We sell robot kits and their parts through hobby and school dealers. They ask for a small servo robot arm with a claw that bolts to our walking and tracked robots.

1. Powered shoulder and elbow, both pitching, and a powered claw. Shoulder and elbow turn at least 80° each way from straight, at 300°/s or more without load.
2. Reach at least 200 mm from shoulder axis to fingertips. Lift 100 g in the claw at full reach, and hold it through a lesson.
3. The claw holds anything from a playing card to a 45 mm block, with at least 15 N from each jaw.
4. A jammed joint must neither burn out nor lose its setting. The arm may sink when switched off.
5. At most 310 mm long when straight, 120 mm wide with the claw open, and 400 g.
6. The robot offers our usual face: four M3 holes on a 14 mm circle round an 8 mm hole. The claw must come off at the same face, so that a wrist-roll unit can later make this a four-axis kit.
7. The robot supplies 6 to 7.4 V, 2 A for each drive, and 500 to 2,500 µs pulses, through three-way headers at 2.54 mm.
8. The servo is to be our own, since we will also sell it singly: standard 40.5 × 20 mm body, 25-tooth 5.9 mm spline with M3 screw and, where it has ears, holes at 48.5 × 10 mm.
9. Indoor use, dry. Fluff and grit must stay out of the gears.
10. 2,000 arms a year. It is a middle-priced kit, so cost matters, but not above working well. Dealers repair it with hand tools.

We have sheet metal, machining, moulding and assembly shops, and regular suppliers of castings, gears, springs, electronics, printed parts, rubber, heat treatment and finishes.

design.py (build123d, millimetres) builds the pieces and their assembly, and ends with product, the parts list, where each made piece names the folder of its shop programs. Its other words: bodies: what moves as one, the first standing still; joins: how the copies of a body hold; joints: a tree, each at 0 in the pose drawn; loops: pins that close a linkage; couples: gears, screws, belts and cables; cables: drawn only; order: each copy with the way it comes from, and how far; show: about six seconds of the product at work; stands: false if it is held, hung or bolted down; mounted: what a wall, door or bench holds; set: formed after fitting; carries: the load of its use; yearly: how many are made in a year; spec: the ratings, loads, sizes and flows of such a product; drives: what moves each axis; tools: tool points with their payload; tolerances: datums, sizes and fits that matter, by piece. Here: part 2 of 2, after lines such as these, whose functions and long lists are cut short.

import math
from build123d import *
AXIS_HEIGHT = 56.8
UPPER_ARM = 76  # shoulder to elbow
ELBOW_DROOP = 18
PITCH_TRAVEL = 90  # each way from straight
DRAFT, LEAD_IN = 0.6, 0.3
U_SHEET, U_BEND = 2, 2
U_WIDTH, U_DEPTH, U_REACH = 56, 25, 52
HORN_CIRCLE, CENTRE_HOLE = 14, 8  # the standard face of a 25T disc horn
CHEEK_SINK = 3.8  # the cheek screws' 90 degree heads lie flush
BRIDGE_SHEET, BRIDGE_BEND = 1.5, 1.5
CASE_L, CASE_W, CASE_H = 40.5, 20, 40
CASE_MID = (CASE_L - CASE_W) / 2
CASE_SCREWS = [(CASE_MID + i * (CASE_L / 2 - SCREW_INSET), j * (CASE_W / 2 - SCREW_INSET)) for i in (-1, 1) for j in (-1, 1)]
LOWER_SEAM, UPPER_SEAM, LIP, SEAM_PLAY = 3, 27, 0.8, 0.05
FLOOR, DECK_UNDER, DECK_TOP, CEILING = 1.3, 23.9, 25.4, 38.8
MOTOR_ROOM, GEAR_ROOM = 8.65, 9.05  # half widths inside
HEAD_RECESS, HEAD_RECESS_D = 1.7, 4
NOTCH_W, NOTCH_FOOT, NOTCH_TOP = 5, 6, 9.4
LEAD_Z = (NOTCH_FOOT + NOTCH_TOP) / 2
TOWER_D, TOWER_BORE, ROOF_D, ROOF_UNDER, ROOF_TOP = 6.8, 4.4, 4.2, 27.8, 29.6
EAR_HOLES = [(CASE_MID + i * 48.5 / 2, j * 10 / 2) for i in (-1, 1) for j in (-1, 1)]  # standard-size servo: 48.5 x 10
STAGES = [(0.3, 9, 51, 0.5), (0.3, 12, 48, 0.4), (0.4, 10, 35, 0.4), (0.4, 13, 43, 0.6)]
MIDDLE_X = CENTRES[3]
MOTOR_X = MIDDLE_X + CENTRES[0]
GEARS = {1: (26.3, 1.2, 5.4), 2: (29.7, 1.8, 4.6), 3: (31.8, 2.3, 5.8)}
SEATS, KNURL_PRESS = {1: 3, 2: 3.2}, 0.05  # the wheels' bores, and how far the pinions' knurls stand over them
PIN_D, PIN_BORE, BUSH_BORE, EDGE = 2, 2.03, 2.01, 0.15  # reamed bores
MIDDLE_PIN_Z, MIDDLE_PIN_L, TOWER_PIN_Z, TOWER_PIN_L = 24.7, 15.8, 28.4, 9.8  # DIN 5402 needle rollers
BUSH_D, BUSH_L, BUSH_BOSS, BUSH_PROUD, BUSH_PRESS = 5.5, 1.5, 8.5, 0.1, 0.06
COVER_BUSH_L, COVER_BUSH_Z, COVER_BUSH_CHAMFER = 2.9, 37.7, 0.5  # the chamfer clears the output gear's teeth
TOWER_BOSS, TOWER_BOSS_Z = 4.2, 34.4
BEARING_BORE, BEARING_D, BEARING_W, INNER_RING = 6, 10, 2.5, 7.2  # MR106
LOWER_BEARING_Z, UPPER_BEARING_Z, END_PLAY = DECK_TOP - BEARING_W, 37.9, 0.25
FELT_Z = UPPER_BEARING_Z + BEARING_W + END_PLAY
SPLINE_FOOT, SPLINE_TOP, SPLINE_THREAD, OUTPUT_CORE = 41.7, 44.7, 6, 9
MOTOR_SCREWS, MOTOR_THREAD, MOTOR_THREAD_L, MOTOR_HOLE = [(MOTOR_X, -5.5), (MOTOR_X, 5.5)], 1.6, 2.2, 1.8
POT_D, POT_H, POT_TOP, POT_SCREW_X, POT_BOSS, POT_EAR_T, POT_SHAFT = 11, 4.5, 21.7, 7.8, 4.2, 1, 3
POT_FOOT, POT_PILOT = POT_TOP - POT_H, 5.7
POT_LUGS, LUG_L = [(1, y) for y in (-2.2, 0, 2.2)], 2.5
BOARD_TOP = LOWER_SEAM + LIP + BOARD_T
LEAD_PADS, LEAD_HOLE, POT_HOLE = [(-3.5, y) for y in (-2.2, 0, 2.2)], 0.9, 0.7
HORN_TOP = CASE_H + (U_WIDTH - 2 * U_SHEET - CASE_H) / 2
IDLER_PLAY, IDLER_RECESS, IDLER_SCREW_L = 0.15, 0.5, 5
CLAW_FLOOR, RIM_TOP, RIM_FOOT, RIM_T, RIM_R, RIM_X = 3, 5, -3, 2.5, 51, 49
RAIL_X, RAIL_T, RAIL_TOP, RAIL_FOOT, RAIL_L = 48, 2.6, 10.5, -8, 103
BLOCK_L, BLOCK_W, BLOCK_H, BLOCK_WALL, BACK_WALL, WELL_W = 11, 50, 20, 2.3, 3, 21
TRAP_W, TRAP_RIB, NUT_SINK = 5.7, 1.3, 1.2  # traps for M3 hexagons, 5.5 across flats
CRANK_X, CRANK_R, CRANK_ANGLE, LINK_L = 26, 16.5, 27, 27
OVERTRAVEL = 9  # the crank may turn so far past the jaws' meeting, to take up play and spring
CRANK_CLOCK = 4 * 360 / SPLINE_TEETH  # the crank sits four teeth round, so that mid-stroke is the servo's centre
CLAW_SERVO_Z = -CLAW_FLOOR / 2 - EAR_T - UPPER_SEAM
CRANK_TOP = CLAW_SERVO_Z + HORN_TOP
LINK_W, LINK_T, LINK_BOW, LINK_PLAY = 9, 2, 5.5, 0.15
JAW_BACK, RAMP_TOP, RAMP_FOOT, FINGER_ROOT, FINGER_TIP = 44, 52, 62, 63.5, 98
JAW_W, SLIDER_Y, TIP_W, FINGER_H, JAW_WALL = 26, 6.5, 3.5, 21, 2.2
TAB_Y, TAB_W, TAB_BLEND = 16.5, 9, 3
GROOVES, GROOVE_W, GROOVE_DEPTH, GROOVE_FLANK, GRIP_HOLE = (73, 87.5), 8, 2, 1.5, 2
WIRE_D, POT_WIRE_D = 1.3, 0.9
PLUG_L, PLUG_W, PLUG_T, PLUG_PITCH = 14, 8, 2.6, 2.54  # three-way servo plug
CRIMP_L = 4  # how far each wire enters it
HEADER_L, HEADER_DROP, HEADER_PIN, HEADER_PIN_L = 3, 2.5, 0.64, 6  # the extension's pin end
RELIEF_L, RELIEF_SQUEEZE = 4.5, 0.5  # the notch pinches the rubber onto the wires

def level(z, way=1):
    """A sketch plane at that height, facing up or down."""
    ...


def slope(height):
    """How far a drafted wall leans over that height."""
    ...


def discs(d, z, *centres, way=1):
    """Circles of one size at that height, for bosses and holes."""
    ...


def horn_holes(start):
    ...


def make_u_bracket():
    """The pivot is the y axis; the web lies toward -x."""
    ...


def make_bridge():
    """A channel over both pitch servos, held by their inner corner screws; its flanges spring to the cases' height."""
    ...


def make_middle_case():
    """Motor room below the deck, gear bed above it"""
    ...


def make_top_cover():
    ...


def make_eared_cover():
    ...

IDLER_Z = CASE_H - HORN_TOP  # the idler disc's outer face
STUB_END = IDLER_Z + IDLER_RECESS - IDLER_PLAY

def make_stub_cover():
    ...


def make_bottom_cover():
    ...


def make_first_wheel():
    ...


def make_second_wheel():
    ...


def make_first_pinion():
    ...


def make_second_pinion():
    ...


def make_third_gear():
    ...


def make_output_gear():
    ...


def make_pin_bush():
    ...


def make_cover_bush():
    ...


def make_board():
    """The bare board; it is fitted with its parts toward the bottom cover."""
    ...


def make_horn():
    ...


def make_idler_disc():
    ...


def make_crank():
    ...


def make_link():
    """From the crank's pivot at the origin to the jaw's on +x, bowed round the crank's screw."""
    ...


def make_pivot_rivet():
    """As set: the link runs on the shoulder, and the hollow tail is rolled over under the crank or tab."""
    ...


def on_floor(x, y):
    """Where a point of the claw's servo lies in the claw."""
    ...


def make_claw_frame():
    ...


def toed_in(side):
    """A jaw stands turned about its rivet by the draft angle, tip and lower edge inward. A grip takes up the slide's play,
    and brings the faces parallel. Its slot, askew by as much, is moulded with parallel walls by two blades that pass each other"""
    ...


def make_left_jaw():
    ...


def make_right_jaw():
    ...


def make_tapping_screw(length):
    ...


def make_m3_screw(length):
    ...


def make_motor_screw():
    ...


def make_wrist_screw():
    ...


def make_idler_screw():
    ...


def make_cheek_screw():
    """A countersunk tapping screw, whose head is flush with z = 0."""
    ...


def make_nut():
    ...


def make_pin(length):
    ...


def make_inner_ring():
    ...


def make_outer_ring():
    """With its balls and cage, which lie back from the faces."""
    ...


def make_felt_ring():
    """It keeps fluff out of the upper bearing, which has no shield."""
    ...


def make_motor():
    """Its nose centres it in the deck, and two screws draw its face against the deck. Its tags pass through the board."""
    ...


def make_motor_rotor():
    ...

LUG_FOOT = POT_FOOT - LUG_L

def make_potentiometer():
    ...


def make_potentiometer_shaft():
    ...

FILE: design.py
def make_strain_relief():
    """x = 0 is the outside of the case wall, which its neck passes."""
    neck, wall = NOTCH_TOP - NOTCH_FOOT, CASE_W / 2 - MOTOR_ROOM
    with BuildPart() as relief:
        with BuildSketch(Plane.YZ):
            Rectangle(NOTCH_W, neck + RELIEF_SQUEEZE)
        extrude(amount=wall - 0.1)
        with BuildSketch(Plane.YZ.offset(wall - 0.1)):
            Rectangle(NOTCH_W + 1.6, neck + 1.2)
        extrude(amount=0.8)
        with BuildSketch(Plane((0, 0, 0), (0, 1, 0), (-1, 0, 0))):
            RectangleRounded(NOTCH_W + 1.8, neck + 1.4, 1)
        extrude(amount=RELIEF_L, taper=8)
        with BuildSketch(Plane.YZ):
            RectangleRounded(3 * WIRE_D, WIRE_D, 0.5)
        extrude(amount=RELIEF_L, both=True, mode=Mode.SUBTRACT)
    return relief.part


def make_plug():
    """The wires enter at x = 0 and the pins at the far end; the bevelled edges key it."""
    with BuildPart() as plug:
        Box(PLUG_L, PLUG_W, PLUG_T, align=(Align.MIN, Align.CENTER, Align.CENTER))
        chamfer(plug.edges().filter_by(Axis.X).group_by(Axis.Z)[0], 0.6)
        with BuildSketch(Plane.YZ.offset(PLUG_L)):
            with GridLocations(PLUG_PITCH, 0, 3, 1):
                Rectangle(HEADER_PIN, HEADER_PIN)  # between the contact springs
        extrude(amount=-PLUG_L / 2, mode=Mode.SUBTRACT)
        with BuildSketch(Plane.YZ):
            with GridLocations(PLUG_PITCH, 0, 3, 1):
                Circle(WIRE_D / 2)
        extrude(amount=CRIMP_L, mode=Mode.SUBTRACT)
    return plug.part


def make_extension_header():
    """Right-angled pin end of an extension lead, drawn on its plug; the wires leave below"""
    with BuildPart() as header:
        with Locations((PLUG_L, 0, PLUG_T / 2)):
            Box(HEADER_L, PLUG_W, PLUG_T + HEADER_DROP, align=(Align.MIN, Align.CENTER, Align.MAX))
        with BuildSketch(Plane.YZ.offset(PLUG_L)):
            with GridLocations(PLUG_PITCH, 0, 3, 1):
                Rectangle(HEADER_PIN, HEADER_PIN)
        extrude(amount=-HEADER_PIN_L)
        extrude(discs(WIRE_D, -PLUG_T / 2, *((PLUG_L + HEADER_L / 2, k * PLUG_PITCH) for k in (-1, 0, 1))), -HEADER_DROP, mode=Mode.SUBTRACT)
    return header.part


CLIP_L, CLIP_W, CLIP_BASE, CLIP_GAP = 10, 17, 1, 1.6


def make_lead_clip():
    with BuildPart() as clip:
        with BuildSketch(Plane.YZ):
            RectangleRounded(CLIP_W, 2 * CLIP_BASE + CLIP_GAP, 0.5, align=(Align.CENTER, Align.MAX))
            with Locations((CLIP_BASE, -CLIP_BASE)):
                Rectangle(CLIP_W - CLIP_BASE, CLIP_GAP, align=(Align.CENTER, Align.MAX), mode=Mode.SUBTRACT)
        extrude(amount=CLIP_L / 2, both=True)
    return clip.part


TIE_LOOP, TIE_WIRE, TIE_TAIL = 6.4, 1.6, 14


def make_twist_tie():
    with BuildPart() as tie:
        with BuildSketch(Plane.XZ):
            Circle((TIE_LOOP + TIE_WIRE) / 2)
            Circle((TIE_LOOP - TIE_WIRE) / 2, mode=Mode.SUBTRACT)
        extrude(amount=TIE_WIRE / 2, both=True)
        with BuildSketch(level(TIE_LOOP / 2 - 0.5)):
            for turn in (236, 252):
                SlotCenterPoint(Vector(TIE_TAIL / 2, 0).rotate(Axis.Z, turn), (0, 0), TIE_WIRE)
        extrude(amount=TIE_WIRE / 2)
    return tie.part


# ---- Where everything lies

UPPER = Pos(0, 0, AXIS_HEIGHT)
ROOT = UPPER * Pos(-UPPER_ARM / 2, 0, 0)
FOREARM = UPPER * Pos(UPPER_ARM / 2, 0, 0) * Rot(0, ELBOW_DROOP, 0)
CLAW = FOREARM * Pos(U_REACH, 0, 0)
SERVOS = [UPPER * Location(Plane((-UPPER_ARM / 2, -CASE_H / 2, 0), (1, 0, 0), (0, 1, 0))),
          UPPER * Location(Plane((UPPER_ARM / 2, -CASE_H / 2, 0), (-1, 0, 0), (0, 1, 0))),
          CLAW * Pos(CRANK_X, 0, CLAW_SERVO_Z) * Rot(0, 0, 90)]
PITCH_SERVOS, CLAW_SERVO = SERVOS[:2], SERVOS[2]
OUTPUT_TURNS = [0, ELBOW_DROOP, CRANK_CLOCK - CRANK_ANGLE]
FLIP = Rot(180, 0, 0)
GEAR_X = {0: MOTOR_X, 1: MIDDLE_X, 2: MOTOR_X, 3: MIDDLE_X, 4: 0}  # motor, three compound gears, output


def gear_turn(output, n):
    """The angle at which shaft n's teeth lie in the gaps of the next one's."""
    if n == 4:
        return output
    _, small, large, _ = STAGES[n]
    toward = 0 if GEAR_X[n] > GEAR_X[n + 1] else 180
    return (toward + 180 + (180 - large * (gear_turn(output, n + 1) - toward)) / small) % 360


def shafts(n, z=0):
    return [servo * Pos(GEAR_X[n], 0, z) * Rot(0, 0, gear_turn(turn, n)) for servo, turn in zip(SERVOS, OUTPUT_TURNS)]


def jaw_pivot(angle):
    """How far from the middle a jaw's pivot lies, with the crank so far from fully open."""
    a = math.radians(angle)
    return CRANK_R * math.cos(a) + math.sqrt(LINK_L ** 2 - (CRANK_R * math.sin(a)) ** 2)


MEET_Y = TAB_Y + slope(FINGER_TIP - CRANK_X + CRANK_TOP + FINGER_H / 2)  # of the jaws' pivots when their tips touch
CRANK_MEET = math.floor(math.degrees(math.acos((MEET_Y ** 2 + CRANK_R ** 2 - LINK_L ** 2) / (2 * MEET_Y * CRANK_R))))
CRANK_SHUT = CRANK_MEET + OVERTRAVEL
JAW_Y = jaw_pivot(CRANK_ANGLE) - TAB_Y
SIDES = [CLAW * Pos(CRANK_X, 0, CRANK_TOP) * Rot(0, 0, turn) for turn in (0, 180)]  # left, right
CRANK_PIN = (CRANK_R * math.sin(math.radians(CRANK_ANGLE)), CRANK_R * math.cos(math.radians(CRANK_ANGLE)), 0)
JAW_PIN = (0, jaw_pivot(CRANK_ANGLE), 0)
LINK_TURN = 90 + math.degrees(math.asin(CRANK_PIN[0] / LINK_L))
CHEEK_SCREWS = [shaft * face * Pos(x, y, U_SHEET) for shaft in shafts(4)[:2] for face in (Pos(0, 0, HORN_TOP), Pos(0, 0, IDLER_Z) * FLIP) for x, y in horn_holes(45)]
CASE_SCREW_SEATS = [servo * Pos(x, y, -BRIDGE_SHEET if servo is not CLAW_SERVO and x > 0 else HEAD_RECESS) * FLIP for servo in SERVOS for x, y in CASE_SCREWS]
WRIST_BOLTS = [CLAW * Pos(0, 0, z) * Rot(0, 90, 0) for z in (HORN_CIRCLE / 2, -HORN_CIRCLE / 2)]
CLIP = UPPER * Pos(-14, LOWER_SEAM - CASE_H / 2, -CASE_W / 2) * Rot(DRAFT, 0, 0) * Pos(0, UPPER_SEAM - LOWER_SEAM - CLIP_W / 2 - 1, 0)  # stuck under the shoulder servo
ROOT_PLUGS = [ROOT * Location(Plane((PLUG_L - U_REACH, -23.5 + k * (PLUG_T + 0.1), -18), (-1, 0, 0), (0, 1, 0))) for k in range(3)]  # in the host's header
CLAW_PLUG = FOREARM * Pos(29.5, -30, -20) * Rot(0, 0, -90) * Rot(25, 0, 0)
TIE = FOREARM * Pos(25, -5, -4)

if __name__ == "__main__":
    u_bracket, middle_case, top, stub_cover = make_u_bracket(), make_middle_case(), make_top_cover(), make_stub_cover()
    wheels, pinions, gear_three = {1: make_first_wheel(), 2: make_second_wheel()}, {1: make_first_pinion(), 2: make_second_pinion()}, make_third_gear()
    output_gear, board, horn, idler, link, rivet = make_output_gear(), make_board(), make_horn(), make_idler_disc(), make_link(), make_pivot_rivet()
    motor, rotor, pot, pot_shaft, relief, plug = make_motor(), make_motor_rotor(), make_potentiometer(), make_potentiometer_shaft(), make_strain_relief(), make_plug()
    inner_ring, outer_ring, middle_pin, tower_pin = make_inner_ring(), make_outer_ring(), make_pin(MIDDLE_PIN_L), make_pin(TOWER_PIN_L)
    pin_bush, cover_bush = make_pin_bush(), make_cover_bush()
    felt_ring, cheek_screw = make_felt_ring(), make_cheek_screw()
    case_screw, short_screw, motor_screw, idler_screw = make_tapping_screw(35), make_tapping_screw(6), make_motor_screw(), make_idler_screw()
    horn_screw, wrist_screw, ear_screw, nut = make_m3_screw(6), make_wrist_screw(), make_m3_screw(10), make_nut()
    assembly = Compound(children=[
        ROOT * u_bracket,  # U bracket-1
        FOREARM * Rot(0, 180, 0) * u_bracket,  # U bracket-2
        UPPER * make_bridge(),  # Bridge-1
        *[servo * middle_case for servo in SERVOS],  # Middle case
        *[servo * top for servo in PITCH_SERVOS],  # Top cover
        *[servo * stub_cover for servo in PITCH_SERVOS],  # Stub cover
        CLAW_SERVO * make_eared_cover(),  # Eared cover-1
        CLAW_SERVO * make_bottom_cover(),  # Bottom cover-1
        *[servo * Pos(MOTOR_X, 0, 0) * motor for servo in SERVOS],  # Motor
        *[servo * Pos(x, y, DECK_TOP) * motor_screw for servo in SERVOS for x, y in MOTOR_SCREWS],  # Motor screw
        *[shaft * rotor for shaft in shafts(0)],  # Motor rotor
        *[shaft * wheels[1] for shaft in shafts(1, GEARS[1][0])],  # First wheel
        *[shaft * pinions[1] for shaft in shafts(1, GEARS[1][0])],  # First pinion
        *[shaft * wheels[2] for shaft in shafts(2, GEARS[2][0])],  # Second wheel
        *[shaft * pinions[2] for shaft in shafts(2, GEARS[2][0])],  # Second pinion
        *[shaft * gear_three for shaft in shafts(3, GEARS[3][0])],  # Third gear
        *[shaft * output_gear for shaft in shafts(4)],  # Output gear
        *[servo * Pos(MIDDLE_X, 0, MIDDLE_PIN_Z) * middle_pin for servo in SERVOS],  # Middle pin
        *[servo * Pos(MOTOR_X, 0, TOWER_PIN_Z) * tower_pin for servo in SERVOS],  # Tower pin
        *[servo * Pos(MIDDLE_X, 0, MIDDLE_PIN_Z + BUSH_L) * FLIP * pin_bush for servo in SERVOS],  # Pin bush
        *[servo * Pos(MIDDLE_X, 0, COVER_BUSH_Z) * cover_bush for servo in SERVOS],  # Cover bush
        *[servo * Pos(0, 0, z) * inner_ring for servo in SERVOS for z in (LOWER_BEARING_Z, UPPER_BEARING_Z)],  # Bearing inner ring
        *[servo * Pos(0, 0, z) * outer_ring for servo in SERVOS for z in (LOWER_BEARING_Z, UPPER_BEARING_Z)],  # Bearing outer ring
        *[servo * Pos(0, 0, FELT_Z) * felt_ring for servo in SERVOS],  # Felt ring
        *[servo * pot for servo in SERVOS],  # Potentiometer
        *[shaft * pot_shaft for shaft in shafts(4)],  # Potentiometer shaft
        *[servo * Pos(POT_SCREW_X, 0, POT_FOOT) * FLIP * short_screw for servo in SERVOS],  # Potentiometer screw
        *[servo * Pos(0, 0, BOARD_TOP) * FLIP * board for servo in SERVOS],  # Servo board
        *[servo * Pos(-CASE_W / 2, 0, LEAD_Z) * relief for servo in SERVOS],  # Strain relief
        *[seat * case_screw for seat in CASE_SCREW_SEATS],  # Case screw
        *[servo * Pos(x, y, CASE_H + BRIDGE_SHEET) * short_screw for servo in PITCH_SERVOS for x, y in CASE_SCREWS[2:]],  # Bridge screw
        *[shaft * horn for shaft in shafts(4, HORN_TOP)[:2]],  # Horn
        *[shaft * FLIP * idler for shaft in shafts(4, IDLER_Z)[:2]],  # Idler disc
        *[shaft * horn_screw for shaft in shafts(4, HORN_TOP)],  # Horn screw
        *[servo * Pos(0, 0, STUB_END) * FLIP * idler_screw for servo in PITCH_SERVOS],  # Idler screw
        *[seat * cheek_screw for seat in CHEEK_SCREWS],  # Cheek screw
        CLAW * make_claw_frame(),  # Claw frame-1
        CLAW * Pos(0, JAW_Y, 0) * toed_in(1) * make_left_jaw(),  # Left jaw-1
        CLAW * Pos(0, -JAW_Y, 0) * toed_in(-1) * make_right_jaw(),  # Right jaw-1
        shafts(4, HORN_TOP)[2] * Rot(0, 0, -CRANK_CLOCK) * make_crank(),  # Crank-1
        *[side * Pos(CRANK_PIN) * Pos(0, 0, LINK_PLAY) * Rot(0, 0, LINK_TURN) * link for side in SIDES],  # Link
        *[side * Pos(pin) * rivet for pin in (CRANK_PIN, JAW_PIN) for side in SIDES],  # Pivot rivet
        *[CLAW_SERVO * Pos(x, y, UPPER_SEAM) * FLIP * ear_screw for x, y in EAR_HOLES],  # Ear screw
        *[bolt * Pos(0, 0, BACK_WALL + slope(BLOCK_H - HORN_CIRCLE) / 2) * wrist_screw for bolt in WRIST_BOLTS],  # Wrist screw
        *[CLAW * Pos(*on_floor(x, y), CLAW_FLOOR / 2 - NUT_SINK) * nut for x, y in EAR_HOLES],  # Nut
        *[bolt * Pos(0, 0, -U_SHEET) * FLIP * nut for bolt in WRIST_BOLTS],  # Nut
        *[place * plug for place in (*ROOT_PLUGS, CLAW_PLUG)],  # Plug
        CLAW_PLUG * make_extension_header(),  # Extension header-1
        CLIP * make_lead_clip(),  # Lead clip-1
        TIE * make_twist_tie(),  # Twist tie-1
    ])


# ---- The product

def at(place, *point):
    return [round(v, 4) for v in (place * Pos(*point)).position]


def way(place, *vector):
    return [round(v, 6) for v in ((place * Pos(*vector)).position - place.position).normalized()]


def copies(name, *numbers):
    return [f"{name}-{n}" for n in numbers]


AXES = ["shoulder", "elbow", "claw"]
CASE_BODY, OUTPUT_BODY = ["upper arm", "upper arm", "forearm"], ["root", "forearm", "crank"]
OUTPUT_SENSE = [1, -1, -1]  # how each output turns in its case as its joint's value rises
ORDINALS = {1: "First", 2: "Second"}
SHAFT_PIECES = {0: ["Motor rotor"], **{n: [f"{name} pinion", f"{name} wheel"] for n, name in ORDINALS.items()}, 3: ["Third gear"]}
TOPS, BOTTOMS = ["Top cover-1", "Top cover-2", "Eared cover-1"], ["Stub cover-1", "Stub cover-2", "Bottom cover-1"]

bodies = {
    "root": ["U bracket-1", "Horn-1", "Idler disc-1", *copies("Cheek screw", *range(1, 9)), *copies("Plug", 1, 2, 3)],
    "upper arm": ["Bridge-1", "Lead clip-1", *copies("Bridge screw", 1, 2, 3, 4), *copies("Idler screw", 1, 2)],
    "forearm": ["U bracket-2", "Horn-2", "Idler disc-2", *copies("Cheek screw", *range(9, 17)), "Claw frame-1", *copies("Ear screw", 1, 2, 3, 4),
                *copies("Wrist screw", 1, 2), *copies("Nut", *range(1, 7)), "Plug-4", "Extension header-1", "Twist tie-1"],
    "crank": ["Crank-1", *copies("Pivot rivet", 1, 2)],
    "left link": ["Link-1"], "right link": ["Link-2"],
    "left jaw": ["Left jaw-1", "Pivot rivet-3"], "right jaw": ["Right jaw-1", "Pivot rivet-4"],
}
JAW_RANGE = [round(jaw_pivot(CRANK_SHUT) - JAW_PIN[1], 2), round(jaw_pivot(0) - JAW_PIN[1], 2)]
joints = [
    {"name": "shoulder", "type": "hinge", "on": "root", "moves": "upper arm", "at": at(ROOT, 0, 0, 0), "axis": [0, -1, 0], "range": [-PITCH_TRAVEL, PITCH_TRAVEL]},
    {"name": "elbow", "type": "hinge", "on": "upper arm", "moves": "forearm", "at": at(FOREARM, 0, 0, 0), "axis": [0, -1, 0], "range": [ELBOW_DROOP - PITCH_TRAVEL, ELBOW_DROOP + PITCH_TRAVEL]},
    {"name": "claw", "type": "hinge", "on": "forearm", "moves": "crank", "at": at(CLAW, CRANK_X, 0, CRANK_TOP), "axis": way(CLAW, 0, 0, -1), "range": [-CRANK_ANGLE, CRANK_SHUT - CRANK_ANGLE]},
]
joins = [["Lead clip-1", "Middle case-1", "glue"], ["Extension header-1", "Plug-4", "press"], ["Pivot rivet-1", "Crank-1", "stake"], ["Pivot rivet-2", "Crank-1", "stake"],
         ["Pivot rivet-3", "Left jaw-1", "stake"], ["Pivot rivet-4", "Right jaw-1", "stake"]]
loops, couples = [], []
for name, side in zip(("left", "right"), SIDES):
    joints += [{"name": f"{name} link", "type": "hinge", "on": "crank", "moves": f"{name} link", "at": at(side, *CRANK_PIN), "axis": way(side, 0, 0, 1)},
               {"name": f"{name} jaw", "type": "slide", "on": "forearm", "moves": f"{name} jaw", "at": at(CLAW, RAIL_X, 0, 0), "axis": way(side, 0, 1, 0), "range": JAW_RANGE}]
    loops.append({"between": [f"{name} link", f"{name} jaw"], "at": at(side, *JAW_PIN), "axis": way(side, 0, 0, 1)})

for k, (axis, servo) in enumerate(zip(AXES, SERVOS), 1):
    case, pair = CASE_BODY[k - 1], (2 * k - 1, 2 * k)
    bodies[case] += [TOPS[k - 1], BOTTOMS[k - 1], *copies("Motor screw", *pair), *copies("Bearing outer ring", *pair), *copies("Case screw", *range(4 * k - 3, 4 * k + 1)),
                     *(f"{n}-{k}" for n in ("Middle case", "Motor", "Pin bush", "Cover bush", "Felt ring", "Middle pin", "Tower pin", "Potentiometer", "Potentiometer screw", "Servo board", "Strain relief"))]
    bodies[OUTPUT_BODY[k - 1]] += [f"Output gear-{k}", f"Potentiometer shaft-{k}", f"Horn screw-{k}", *copies("Bearing inner ring", *pair)]
    joins += [[f"Motor-{k}", f"Servo board-{k}", "solder"], [f"Potentiometer shaft-{k}", f"Output gear-{k}", "press"],
              [f"Pin bush-{k}", f"Middle case-{k}", "press"], [f"Cover bush-{k}", TOPS[k - 1], "press"], [f"Felt ring-{k}", TOPS[k - 1], "press"]]
    driver, driving_wheel, sense = axis, f"Output gear-{k}", OUTPUT_SENSE[k - 1]
    for n in (3, 2, 1, 0):
        name = f"{axis} gear {n}" if n else f"{axis} rotor"
        bodies[name] = [f"{piece}-{k}" for piece in SHAFT_PIECES[n]]
        joints.append({"name": name, "type": "hinge", "on": case, "moves": name, "at": at(servo, GEAR_X[n], 0, GEARS[n][0] if n else DECK_UNDER), "axis": way(servo, 0, 0, 1)})
        couples.append({"follows": name, "drive": driver, "ratio": -sense * STAGES[n][2] / STAGES[n][1], "between": [bodies[name][0], driving_wheel]})
        joins += [[*bodies[name], "press"]] if n in SEATS else []
        driver, driving_wheel, sense = name, bodies[name][-1], 1


def put(names, place, *vector, travel=50):
    return {"put": [names] if isinstance(names, str) else names, "from": way(place, *vector), "travel": travel}


def servo_steps(k):
    """The board is programmed, and its lead and the potentiometer's wires are soldered, outside the case. The wires' slack
    lets the potentiometer be screwed in first; the board then goes onto the motor's tags, which are soldered from the open side."""
    servo, axis = SERVOS[k - 1], AXES[k - 1]
    above, below = (lambda *names: put(list(names), servo, 0, 0, 1)), (lambda *names: put(list(names), servo, 0, 0, -1))
    bearing = lambda n: above(f"Bearing inner ring-{n}", f"Bearing outer ring-{n}")
    gears = [{"group": f"{axis} gear {n}", "steps": [{"put": [f"{name} wheel-{k}"]}, above(f"{name} pinion-{k}")]} for n, name in ORDINALS.items()]
    cover = {"group": f"{axis} cover", "steps": [{"put": [TOPS[k - 1]]}, below(f"Cover bush-{k}"), above(f"Felt ring-{k}")]}
    under_tower = {"put": [f"@{axis} gear 1"], "path": [[1.2 * v for v in way(servo, -1, 0, 0)], [25 * v for v in way(servo, 0, 0, 1)]]}
    return [*gears, cover, {"group": f"{axis} servo", "steps": [
        {"put": [f"Middle case-{k}"]}, above(f"Pin bush-{k}"), below(f"Motor-{k}", f"Motor rotor-{k}"), above(*copies("Motor screw", 2 * k - 1, 2 * k)),
        below(f"Potentiometer-{k}", f"Potentiometer shaft-{k}"), below(f"Potentiometer screw-{k}"), below(f"Strain relief-{k}"), below(f"Servo board-{k}"), bearing(2 * k - 1),
        under_tower, above(f"Middle pin-{k}", f"Tower pin-{k}"), above(f"@{axis} gear 2"), above(f"Third gear-{k}"), above(f"Output gear-{k}"), bearing(2 * k),
        above(f"@{axis} cover"), below(BOTTOMS[k - 1]), below(*copies("Case screw", *range(4 * k - 3, 4 * k + (1 if k == 3 else -1))))]}]


def cheek_steps(k):
    first = 8 * k - 7
    return [put([*copies("Cheek screw", *range(first, first + 4)), f"Horn screw-{k}"], UPPER, 0, 1, 0),
            put([*copies("Cheek screw", *range(first + 4, first + 8)), f"Idler screw-{k}"], UPPER, 0, -1, 0)]


order = [
    *servo_steps(1), *servo_steps(2), *servo_steps(3),
    # the linkage is riveted on the bench, where the anvil reaches every tail, and slides onto the greased rail from one end
    {"group": "linkage", "steps": [
        {"put": ["Crank-1"]}, put(copies("Link", 1, 2), CLAW, 0, 0, 1), put(copies("Pivot rivet", 1, 2), CLAW, 0, 0, 1),
        put(["Left jaw-1", "Right jaw-1"], CLAW, 0, 0, -1), put(copies("Pivot rivet", 3, 4), CLAW, 0, 0, 1)]},
    {"group": "forearm", "steps": [
        {"put": ["Claw frame-1"]}, put("Wrist screw-1", CLAW, 0, 0, 1), put("Wrist screw-2", CLAW, 0, 0, -1), put("U bracket-2", CLAW, -1, 0, 0),
        put(copies("Nut", 5, 6), CLAW, -1, 0, 0, travel=80), put(copies("Nut", 1, 2, 3, 4), CLAW, 0, 0, 1), put("@linkage", CLAW, 0, 1, 0, travel=110),
        put("@claw servo", CLAW, 0, 0, -1), put(copies("Ear screw", 1, 2, 3, 4), CLAW, 0, 0, -1), put("Horn screw-3", CLAW, 0, 0, 1)]},
    {"put": ["Bridge-1"]}, put("@shoulder servo", UPPER, 0, 0, -1), put("@elbow servo", UPPER, 0, 0, -1),
    put(copies("Case screw", 3, 4, 7, 8), UPPER, 0, -1, 0), put(copies("Bridge screw", 1, 2, 3, 4), UPPER, 0, 1, 0),
    put(copies("Horn", 1, 2), UPPER, 0, 1, 0), put(copies("Idler disc", 1, 2), UPPER, 0, -1, 0),
    put("U bracket-1", UPPER, -1, 0, 0), *cheek_steps(1), put("@forearm", FOREARM, 1, 0, 0), *cheek_steps(2),
    put("Lead clip-1", UPPER, 0, 0, -1), *(put(plug, UPPER, 0, 0, -1) for plug in copies("Plug", 1, 2, 3)),
    put("Plug-4", FOREARM, 0, 0, -1), put("Extension header-1", CLAW_PLUG, 1, 0, 0), {"put": ["Twist tie-1"], "in_place": "tied"},
]


def lead(*stations):
    """Three wires side by side. A station: body, place, point, heading, and the step from one wire to the next."""
    return [{"d": WIRE_D, "finish": f"{colour} plastic", "through": [
        [body, at(place, *(Vector(point) + Vector(step) * k)), way(place, *heading)] for body, place, point, heading, step in stations]}
        for k, colour in zip((-1, 0, 1), ("black", "red", "white"))]


def from_servo(k):
    body, servo, step = CASE_BODY[k], SERVOS[k], (0, WIRE_D, 0)
    return [(body, servo, (*LEAD_PADS[1], BOARD_TOP), (-0.6, 0, 1), (0, LEAD_PADS[2][1], 0)),
            (body, servo, (1 - MOTOR_ROOM, 0, LEAD_Z), (-1, 0, 0), step), (body, servo, (-CASE_W / 2 - RELIEF_L, 0, LEAD_Z), (-1, 0, 0), step)]


ACROSS, UPRIGHT, BACK = (0, WIRE_D, 0), (0, 0, WIRE_D), (-1, 0, 0)
CLIP_Z = -CLIP_BASE - CLIP_GAP / 2


def into_plug(n):
    return [("root", ROOT_PLUGS[n], (x, 0, 0), (1, 0, 0), (0, PLUG_PITCH, 0)) for x in (0, CRIMP_L)]


def to_root(n):
    """Through the clip, and in a slack loop under the shoulder to plug n"""
    y = (n - 2) * 4.4
    return [("upper arm", CLIP, (2 * CLIP_L, y, CLIP_Z - 2), BACK, ACROSS), ("upper arm", CLIP, (CLIP_L / 2, y, CLIP_Z), BACK, ACROSS), ("upper arm", CLIP, (-CLIP_L / 2, y, CLIP_Z), BACK, ACROSS),
            ("root", ROOT, (-3, y + 1, -46), (-1, -0.3, 0), (0, 0.9, 0.9)), *into_plug(n)]


def slack_wire(body, servo, lug):
    """A potentiometer's wire, 35 long, lies in a loop under it"""
    x, y = lug
    stations = [((x, y, LUG_FOOT), (0, 0, -1)), ((x + 5.5, y, 8), (1, 0, 0)), ((x + 9, y + 0.4, 11.2), (0, 0.1, 1)), ((x + 5.5, y + 1.1, 14.4), BACK),
                ((x + 0.8, y + 1, 10.2), (-0.2, -0.1, -1)), ((x, y, BOARD_TOP), (0, 0, -1))]
    return [[body, at(servo, *point), way(servo, *heading)] for point, heading in stations]


# Supply: one rail of 6 to 7.4 V from the host's controller, 2 A a servo at stall, 6 A in all; the host has the fuse, and its switch is the stop.
# Shoulder: plug 1. Elbow: plug 2. Claw: its own lead, tied in a hank, ends in plug 4; an extension lead runs from there to plug 3
# Black is ground, red supply, white the 500 to 2500 us pulse of 3.3 or 5 V. Each lead ends on its servo's board, whose 5 V regulator feeds the
# processor and, by three wires, the potentiometer. Its H-bridge feeds the motor through the soldered tags, and a shunt
# reports the current; the processor limits it to 1.94 A from the first moment, which leaves 0.06 A for the board,
# and after 2 s at stall cuts it back to 0.77 A. There are no brakes and no fans.
HEADER_X, HEADER_FOOT, PINWISE = PLUG_L + HEADER_L / 2, -PLUG_T / 2 - HEADER_DROP, (0, PLUG_PITCH, 0)
cables = [
    *lead(*from_servo(0), ("upper arm", ROOT, (-19.5, -18, -5), (0.1, -0.5, -1), (0, 1.1, -0.7)), ("root", ROOT, (-13, -17, -24), (0, 0.2, -1), ACROSS), ("root", ROOT, (-21, -17, -32), BACK, ACROSS), *into_plug(0)),
    # the elbow's lead turns aside at once, and keeps inside the circle that the tie and the hank sweep
    *lead(*from_servo(1), ("upper arm", UPPER, (58, -8, -1.5), (0.2, 1, -0.3), UPRIGHT), ("upper arm", UPPER, (55, -0.5, -8), (-0.4, 0.2, -1), ACROSS),
          ("upper arm", UPPER, (45, -4, -14), BACK, ACROSS), *to_root(1)),
    *lead(*from_servo(2), ("forearm", FOREARM, (68, -26, -24), (-1, -0.3, 0), UPRIGHT), ("forearm", FOREARM, (48, -21, -22), (-1, 0.6, 0), UPRIGHT),
          ("forearm", FOREARM, (27, -12, -24), BACK, UPRIGHT), ("forearm", FOREARM, (18.2, -22, -24), (0, -1, 0.1), UPRIGHT),
          ("forearm", FOREARM, (23, -29.5, -22.5), (1, 0, 0), UPRIGHT), ("forearm", FOREARM, (27.8, -24, -21), (0, 1, 0.4), (0, -0.5, 1.2)),
          ("forearm", TIE, (-0.7, 0, 0), (-0.1, 1, 0), UPRIGHT), ("forearm", FOREARM, (22, 9, -5), (0, 1, 0), UPRIGHT),
          ("forearm", FOREARM, (27.5, 16, -5), (1, 0, 0), UPRIGHT), ("forearm", FOREARM, (33, 10, -5), (0, -1, 0), UPRIGHT),
          ("forearm", TIE, (0.7, 0, 0), (-0.3, -1, 0), UPRIGHT), ("forearm", FOREARM, (30.5, -21, -16.5), (0.1, -1, -0.7), (1.2, 0, 0.6)),
          *(("forearm", CLAW_PLUG, (x, 0, 0), (1, 0, 0), PINWISE) for x in (0, CRIMP_L))),
    *lead(*(("forearm", CLAW_PLUG, (HEADER_X, 0, z), (0, 0, -1), PINWISE) for z in (-PLUG_T / 2, HEADER_FOOT)), ("forearm", CLAW_PLUG, (HEADER_X - 6, 0, HEADER_FOOT - 5), BACK, ACROSS),
          ("forearm", CLAW_PLUG, (-6, 0, HEADER_FOOT - 5), BACK, ACROSS), ("forearm", FOREARM, (22, -2, -33), (-1, 0.3, -0.3), ACROSS),
          ("upper arm", UPPER, (36, 0, -42), (-1, 0, 0.2), ACROSS), *to_root(2)),
    *({"d": POT_WIRE_D, "finish": f"{colour} plastic", "through": slack_wire(body, servo, lug)}
      for body, servo in zip(CASE_BODY, SERVOS) for lug, colour in zip(POT_LUGS, ("red", "yellow", "black"))),
]


def made(folder, material, finish):
    return {"folder": folder, "material": material, "finish": finish}


CASE_LOOK, STEEL, CASE_STEEL = "#26272b plastic", "alloy steel 42CrMo4", "case-hardening steel 16MnCr5"
MOTOR = {"bought": "DC motor 17 x 18, 7.4 V, 17700 rpm, 7.2 mN m at 1.94 A, two M1.6 holes, with 9-tooth pinion of module 0.3"}
POT_ANGLE = 330  # its track covers all that a joint can swing without power, from one edge of the bracket's web to the other
POT = {"bought": f"servo potentiometer 5 kOhm, 11 mm, {POT_ANGLE} degrees, no end stop, flatted acetal shaft"}
ROLLER = {"material": "bearing steel 100Cr6", "finish": "steel"}
BEARING = {"bought": "ball bearing MR106, 6 x 10 x 2.5", **ROLLER}
STALL = 1.36  # N m: 7.2 mN m at the motor x 262 x 0.72
HOLD = 0.75  # N m held for good: 0.77 A gives 2.86 mN m x 262, and 1.8 W in the motor; at rest the gears' friction takes nothing off
STALL_MA, HOLD_MA, STALL_SECONDS, MOTOR_OHMS = 1940, 770, 2, 3.1
GRIP_X = sum(GROOVES) / 2
PIN_POSITION = 0.12  # the case moulds are trimmed to it, and the pin centres are gauged

def pin_centres(bearing_z, bush_z, tower_z):
    """Both pins' seats are held to the seam and the bearing's seat."""
    return {"datums": [[CASE_MID, (GEAR_ROOM + CASE_W / 2) / 2, UPPER_SEAM], [0, 0, bearing_z + BEARING_W / 2]],
            "features": [{"at": at(Pos(), x, 0, z), "d": d, "position": PIN_POSITION} for x, z, d in ((MIDDLE_X, bush_z + BUSH_L / 2, BUSH_D), (MOTOR_X, tower_z, PIN_D))]}


product = {
    "name": "Servo robot arm with claw",
    "yearly": 2000,  # arms; the servos are the maker's own line, which it also sells singly and in its other kits
    "pieces": {
        "U bracket": made("u_bracket", "aluminium 5052-H32", "black anodised"),
        "Bridge": made("bridge", "aluminium 5052-H32", "black anodised"),
        "Middle case": made("middle_case", "PA6-GF30", CASE_LOOK),
        "Top cover": made("top_cover", "PA6-GF30", CASE_LOOK),
        "Eared cover": made("eared_cover", "PA6-GF30", CASE_LOOK),
        "Stub cover": made("stub_cover", "PA6-GF30", CASE_LOOK),
        "Bottom cover": made("bottom_cover", "PA6-GF30", CASE_LOOK),
        "First wheel": made("first_wheel", "brass C360", "brass"),
        "Second wheel": made("second_wheel", STEEL, "steel"),
        "First pinion": made("first_pinion", STEEL, "steel"),
        "Second pinion": made("second_pinion", STEEL, "steel"),
        "Third gear": made("third_gear", STEEL, "steel"),
        "Output gear": {**made("output_gear", CASE_STEEL, "steel"), "threads": [{"male": False, "d": 3, "pitch": 0.5, "from": [0, 0, SPLINE_TOP], "to": [0, 0, SPLINE_TOP - SPLINE_THREAD]}]},
        "Pin bush": made("pin_bush", "brass C360", "brass"),
        "Cover bush": made("cover_bush", "brass C360", "brass"),
        "Servo board": made("servo_board", "FR4", "green"),
        "Horn": made("horn", "PA6-GF30", CASE_LOOK),
        "Idler disc": made("idler_disc", "acetal (POM)", CASE_LOOK),
        "Claw frame": made("claw_frame", "PA6-GF30", CASE_LOOK),
        "Left jaw": made("left_jaw", "acetal (POM)", CASE_LOOK),
        "Right jaw": made("right_jaw", "acetal (POM)", CASE_LOOK),
        "Crank": made("crank", "PA6-GF30", CASE_LOOK),
        "Link": made("link", "PA6-GF30", CASE_LOOK),
        "Pivot rivet": {**made("pivot_rivet", "brass C260", "brass"), "set": True},
        "Motor": {**MOTOR, "material": "steel DC01", "finish": "zinc steel", "grams": 20,
                  "threads": [{"male": False, "d": MOTOR_THREAD, "pitch": 0.35, "from": [0, y, DECK_UNDER], "to": [0, y, DECK_UNDER - MOTOR_THREAD_L]} for _, y in MOTOR_SCREWS]},
        "Motor rotor": {**MOTOR, "material": "brass C360", "finish": "brass", "grams": 0.25},
        "Potentiometer": {**POT, "material": "PBT-GF30", "finish": "green plastic", "grams": 1.5},
        "Potentiometer shaft": {**POT, "material": "acetal (POM)", "finish": "black plastic", "grams": 0.06},
        "Bearing inner ring": {**BEARING, "grams": 0.2},
        "Bearing outer ring": {**BEARING, "grams": 0.4},
        "Felt ring": {"bought": "felt ring 8 x 6 x 1", "material": "felt", "finish": "black rubber", "grams": 0.01},  # as matt as rubber
        "Middle pin": {"bought": "needle roller DIN 5402 2 x 15.8, hardened 60 HRC and ground", **ROLLER, "grams": 0.39},
        "Tower pin": {"bought": "needle roller DIN 5402 2 x 9.8, hardened 60 HRC and ground", **ROLLER, "grams": 0.24},
        "Strain relief": {"bought": "servo lead grommet for three-wire flat cable", "material": "rubber", "finish": "black rubber", "grams": 0.2},
        "Case screw": {"bought": "TAPPING 2x35"},
        "Bridge screw": {"bought": "TAPPING 2x6"},
        "Cheek screw": {"bought": "countersunk tapping screw 2 x 6, 90 degree head", "material": "cold-heading steel C10C", "finish": "zinc steel", "grams": 0.14,
                        "threads": [{"male": True, "d": 2, "pitch": -0.8, "from": [0, 0, 1 - CHEEK_SINK / 2], "to": [0, 0, -6]}]},
        "Potentiometer screw": {"bought": "TAPPING 2x6"},
        "Motor screw": {"bought": "ISO7045 M1.6x3"},  # with a thread-locking patch
        "Idler screw": {"bought": "washer-head tapping screw 2.3 x 5", "material": "cold-heading steel C10C", "finish": "zinc steel", "grams": 0.5,
                        "threads": [{"male": True, "d": 2.3, "pitch": -0.8, "from": [0, 0, 0], "to": [0, 0, -IDLER_SCREW_L]}]},
        "Horn screw": {"bought": "ISO7045 M3x6", "finish": "blackened steel"},  # with a thread-locking patch
        "Wrist screw": {"bought": "ISO4017 M3x10"},
        "Ear screw": {"bought": "ISO7045 M3x10"},
        "Nut": {"bought": "ISO10511 M3"},
        "Plug": {"bought": "servo plug, 3 ways at 2.54 mm, 3 A", "material": "PA6", "finish": "black plastic", "grams": 0.6},
        "Extension header": {"bought": "servo extension lead's right-angled pin end, 3 ways at 2.54 mm, 3 A", "material": "PA6", "finish": "black plastic", "grams": 0.3},
        "Lead clip": {"bought": "self-adhesive flat cable clip 17 x 10", "material": "PA6", "finish": "black plastic", "grams": 0.5},
        "Twist tie": {"bought": "twist tie 50 mm", "material": "PVC", "finish": "white plastic", "grams": 0.12},  # soft wire in PVC
    },
    "bodies": bodies,
    "joins": joins,
    "joints": joints,
    "loops": loops,
    "couples": couples,
    "tolerances": {"Middle case": pin_centres(LOWER_BEARING_Z, MIDDLE_PIN_Z, (TOWER_PIN_Z + ROOF_TOP) / 2),
                   **{cover: pin_centres(UPPER_BEARING_Z, COVER_BUSH_Z, (TOWER_BOSS_Z + CEILING) / 2) for cover in ("Top cover", "Eared cover")}},
    # rated is held for good, peak for 2 s; 17700 rpm / 262 gives 405 degrees a second without load
    "drives": [{"joint": axis, "by": [f"Motor-{k}", f"Motor rotor-{k}"], "rated": HOLD, "peak": STALL, "speed": 405, "brake": False} for k, axis in enumerate(AXES, 1)],
    "tools": [{"on": "Claw frame-1", "at": at(CLAW, GRIP_X, 0, 0), "payload_kg": 0.1}],  # the point between the jaws, which carry the load
    "cables": cables,
    "order": order,
    "show": [{"move": {"claw": -CRANK_ANGLE}, "seconds": 0.6}, {"move": {"claw": CRANK_MEET - CRANK_ANGLE}, "seconds": 0.9},
             {"move": {"shoulder": 60, "elbow": -60}, "seconds": 1.2}, {"move": {"shoulder": 90, "elbow": 60}, "seconds": 1.2},
             {"move": {"claw": -CRANK_ANGLE}, "seconds": 0.8}, {"move": {"shoulder": 0, "elbow": 0, "claw": 0}, "seconds": 1.4}],
    "carries": [{"on": ["Left jaw-1", "Right jaw-1"], "newtons": 1}],
    "stands": False,
    "mounted": ["U bracket-1", *copies("Plug", 1, 2, 3)],  # by the host's screws and in its header
    "spec": {"grams": 350, "volts": 7.4, "mates": [["U bracket-1", "PCD 14"], ["Claw frame-1", "PCD 14"]],
             "work": [{"drive": "claw", "by": "motor", "out": "left jaw", "travel": 26, "newtons": 15, "rated": 1000 * HOLD}],
             "loads": [*({"joint": axis, "newton_metres": STALL} for axis in AXES),
                       *({"on": f"{name} jaw-1", "newtons": 30, "way": way(CLAW, 0, side, 0), "at": at(CLAW, GRIP_X, side * JAW_Y, 0)} for name, side in (("Left", 1), ("Right", -1)))]},
}
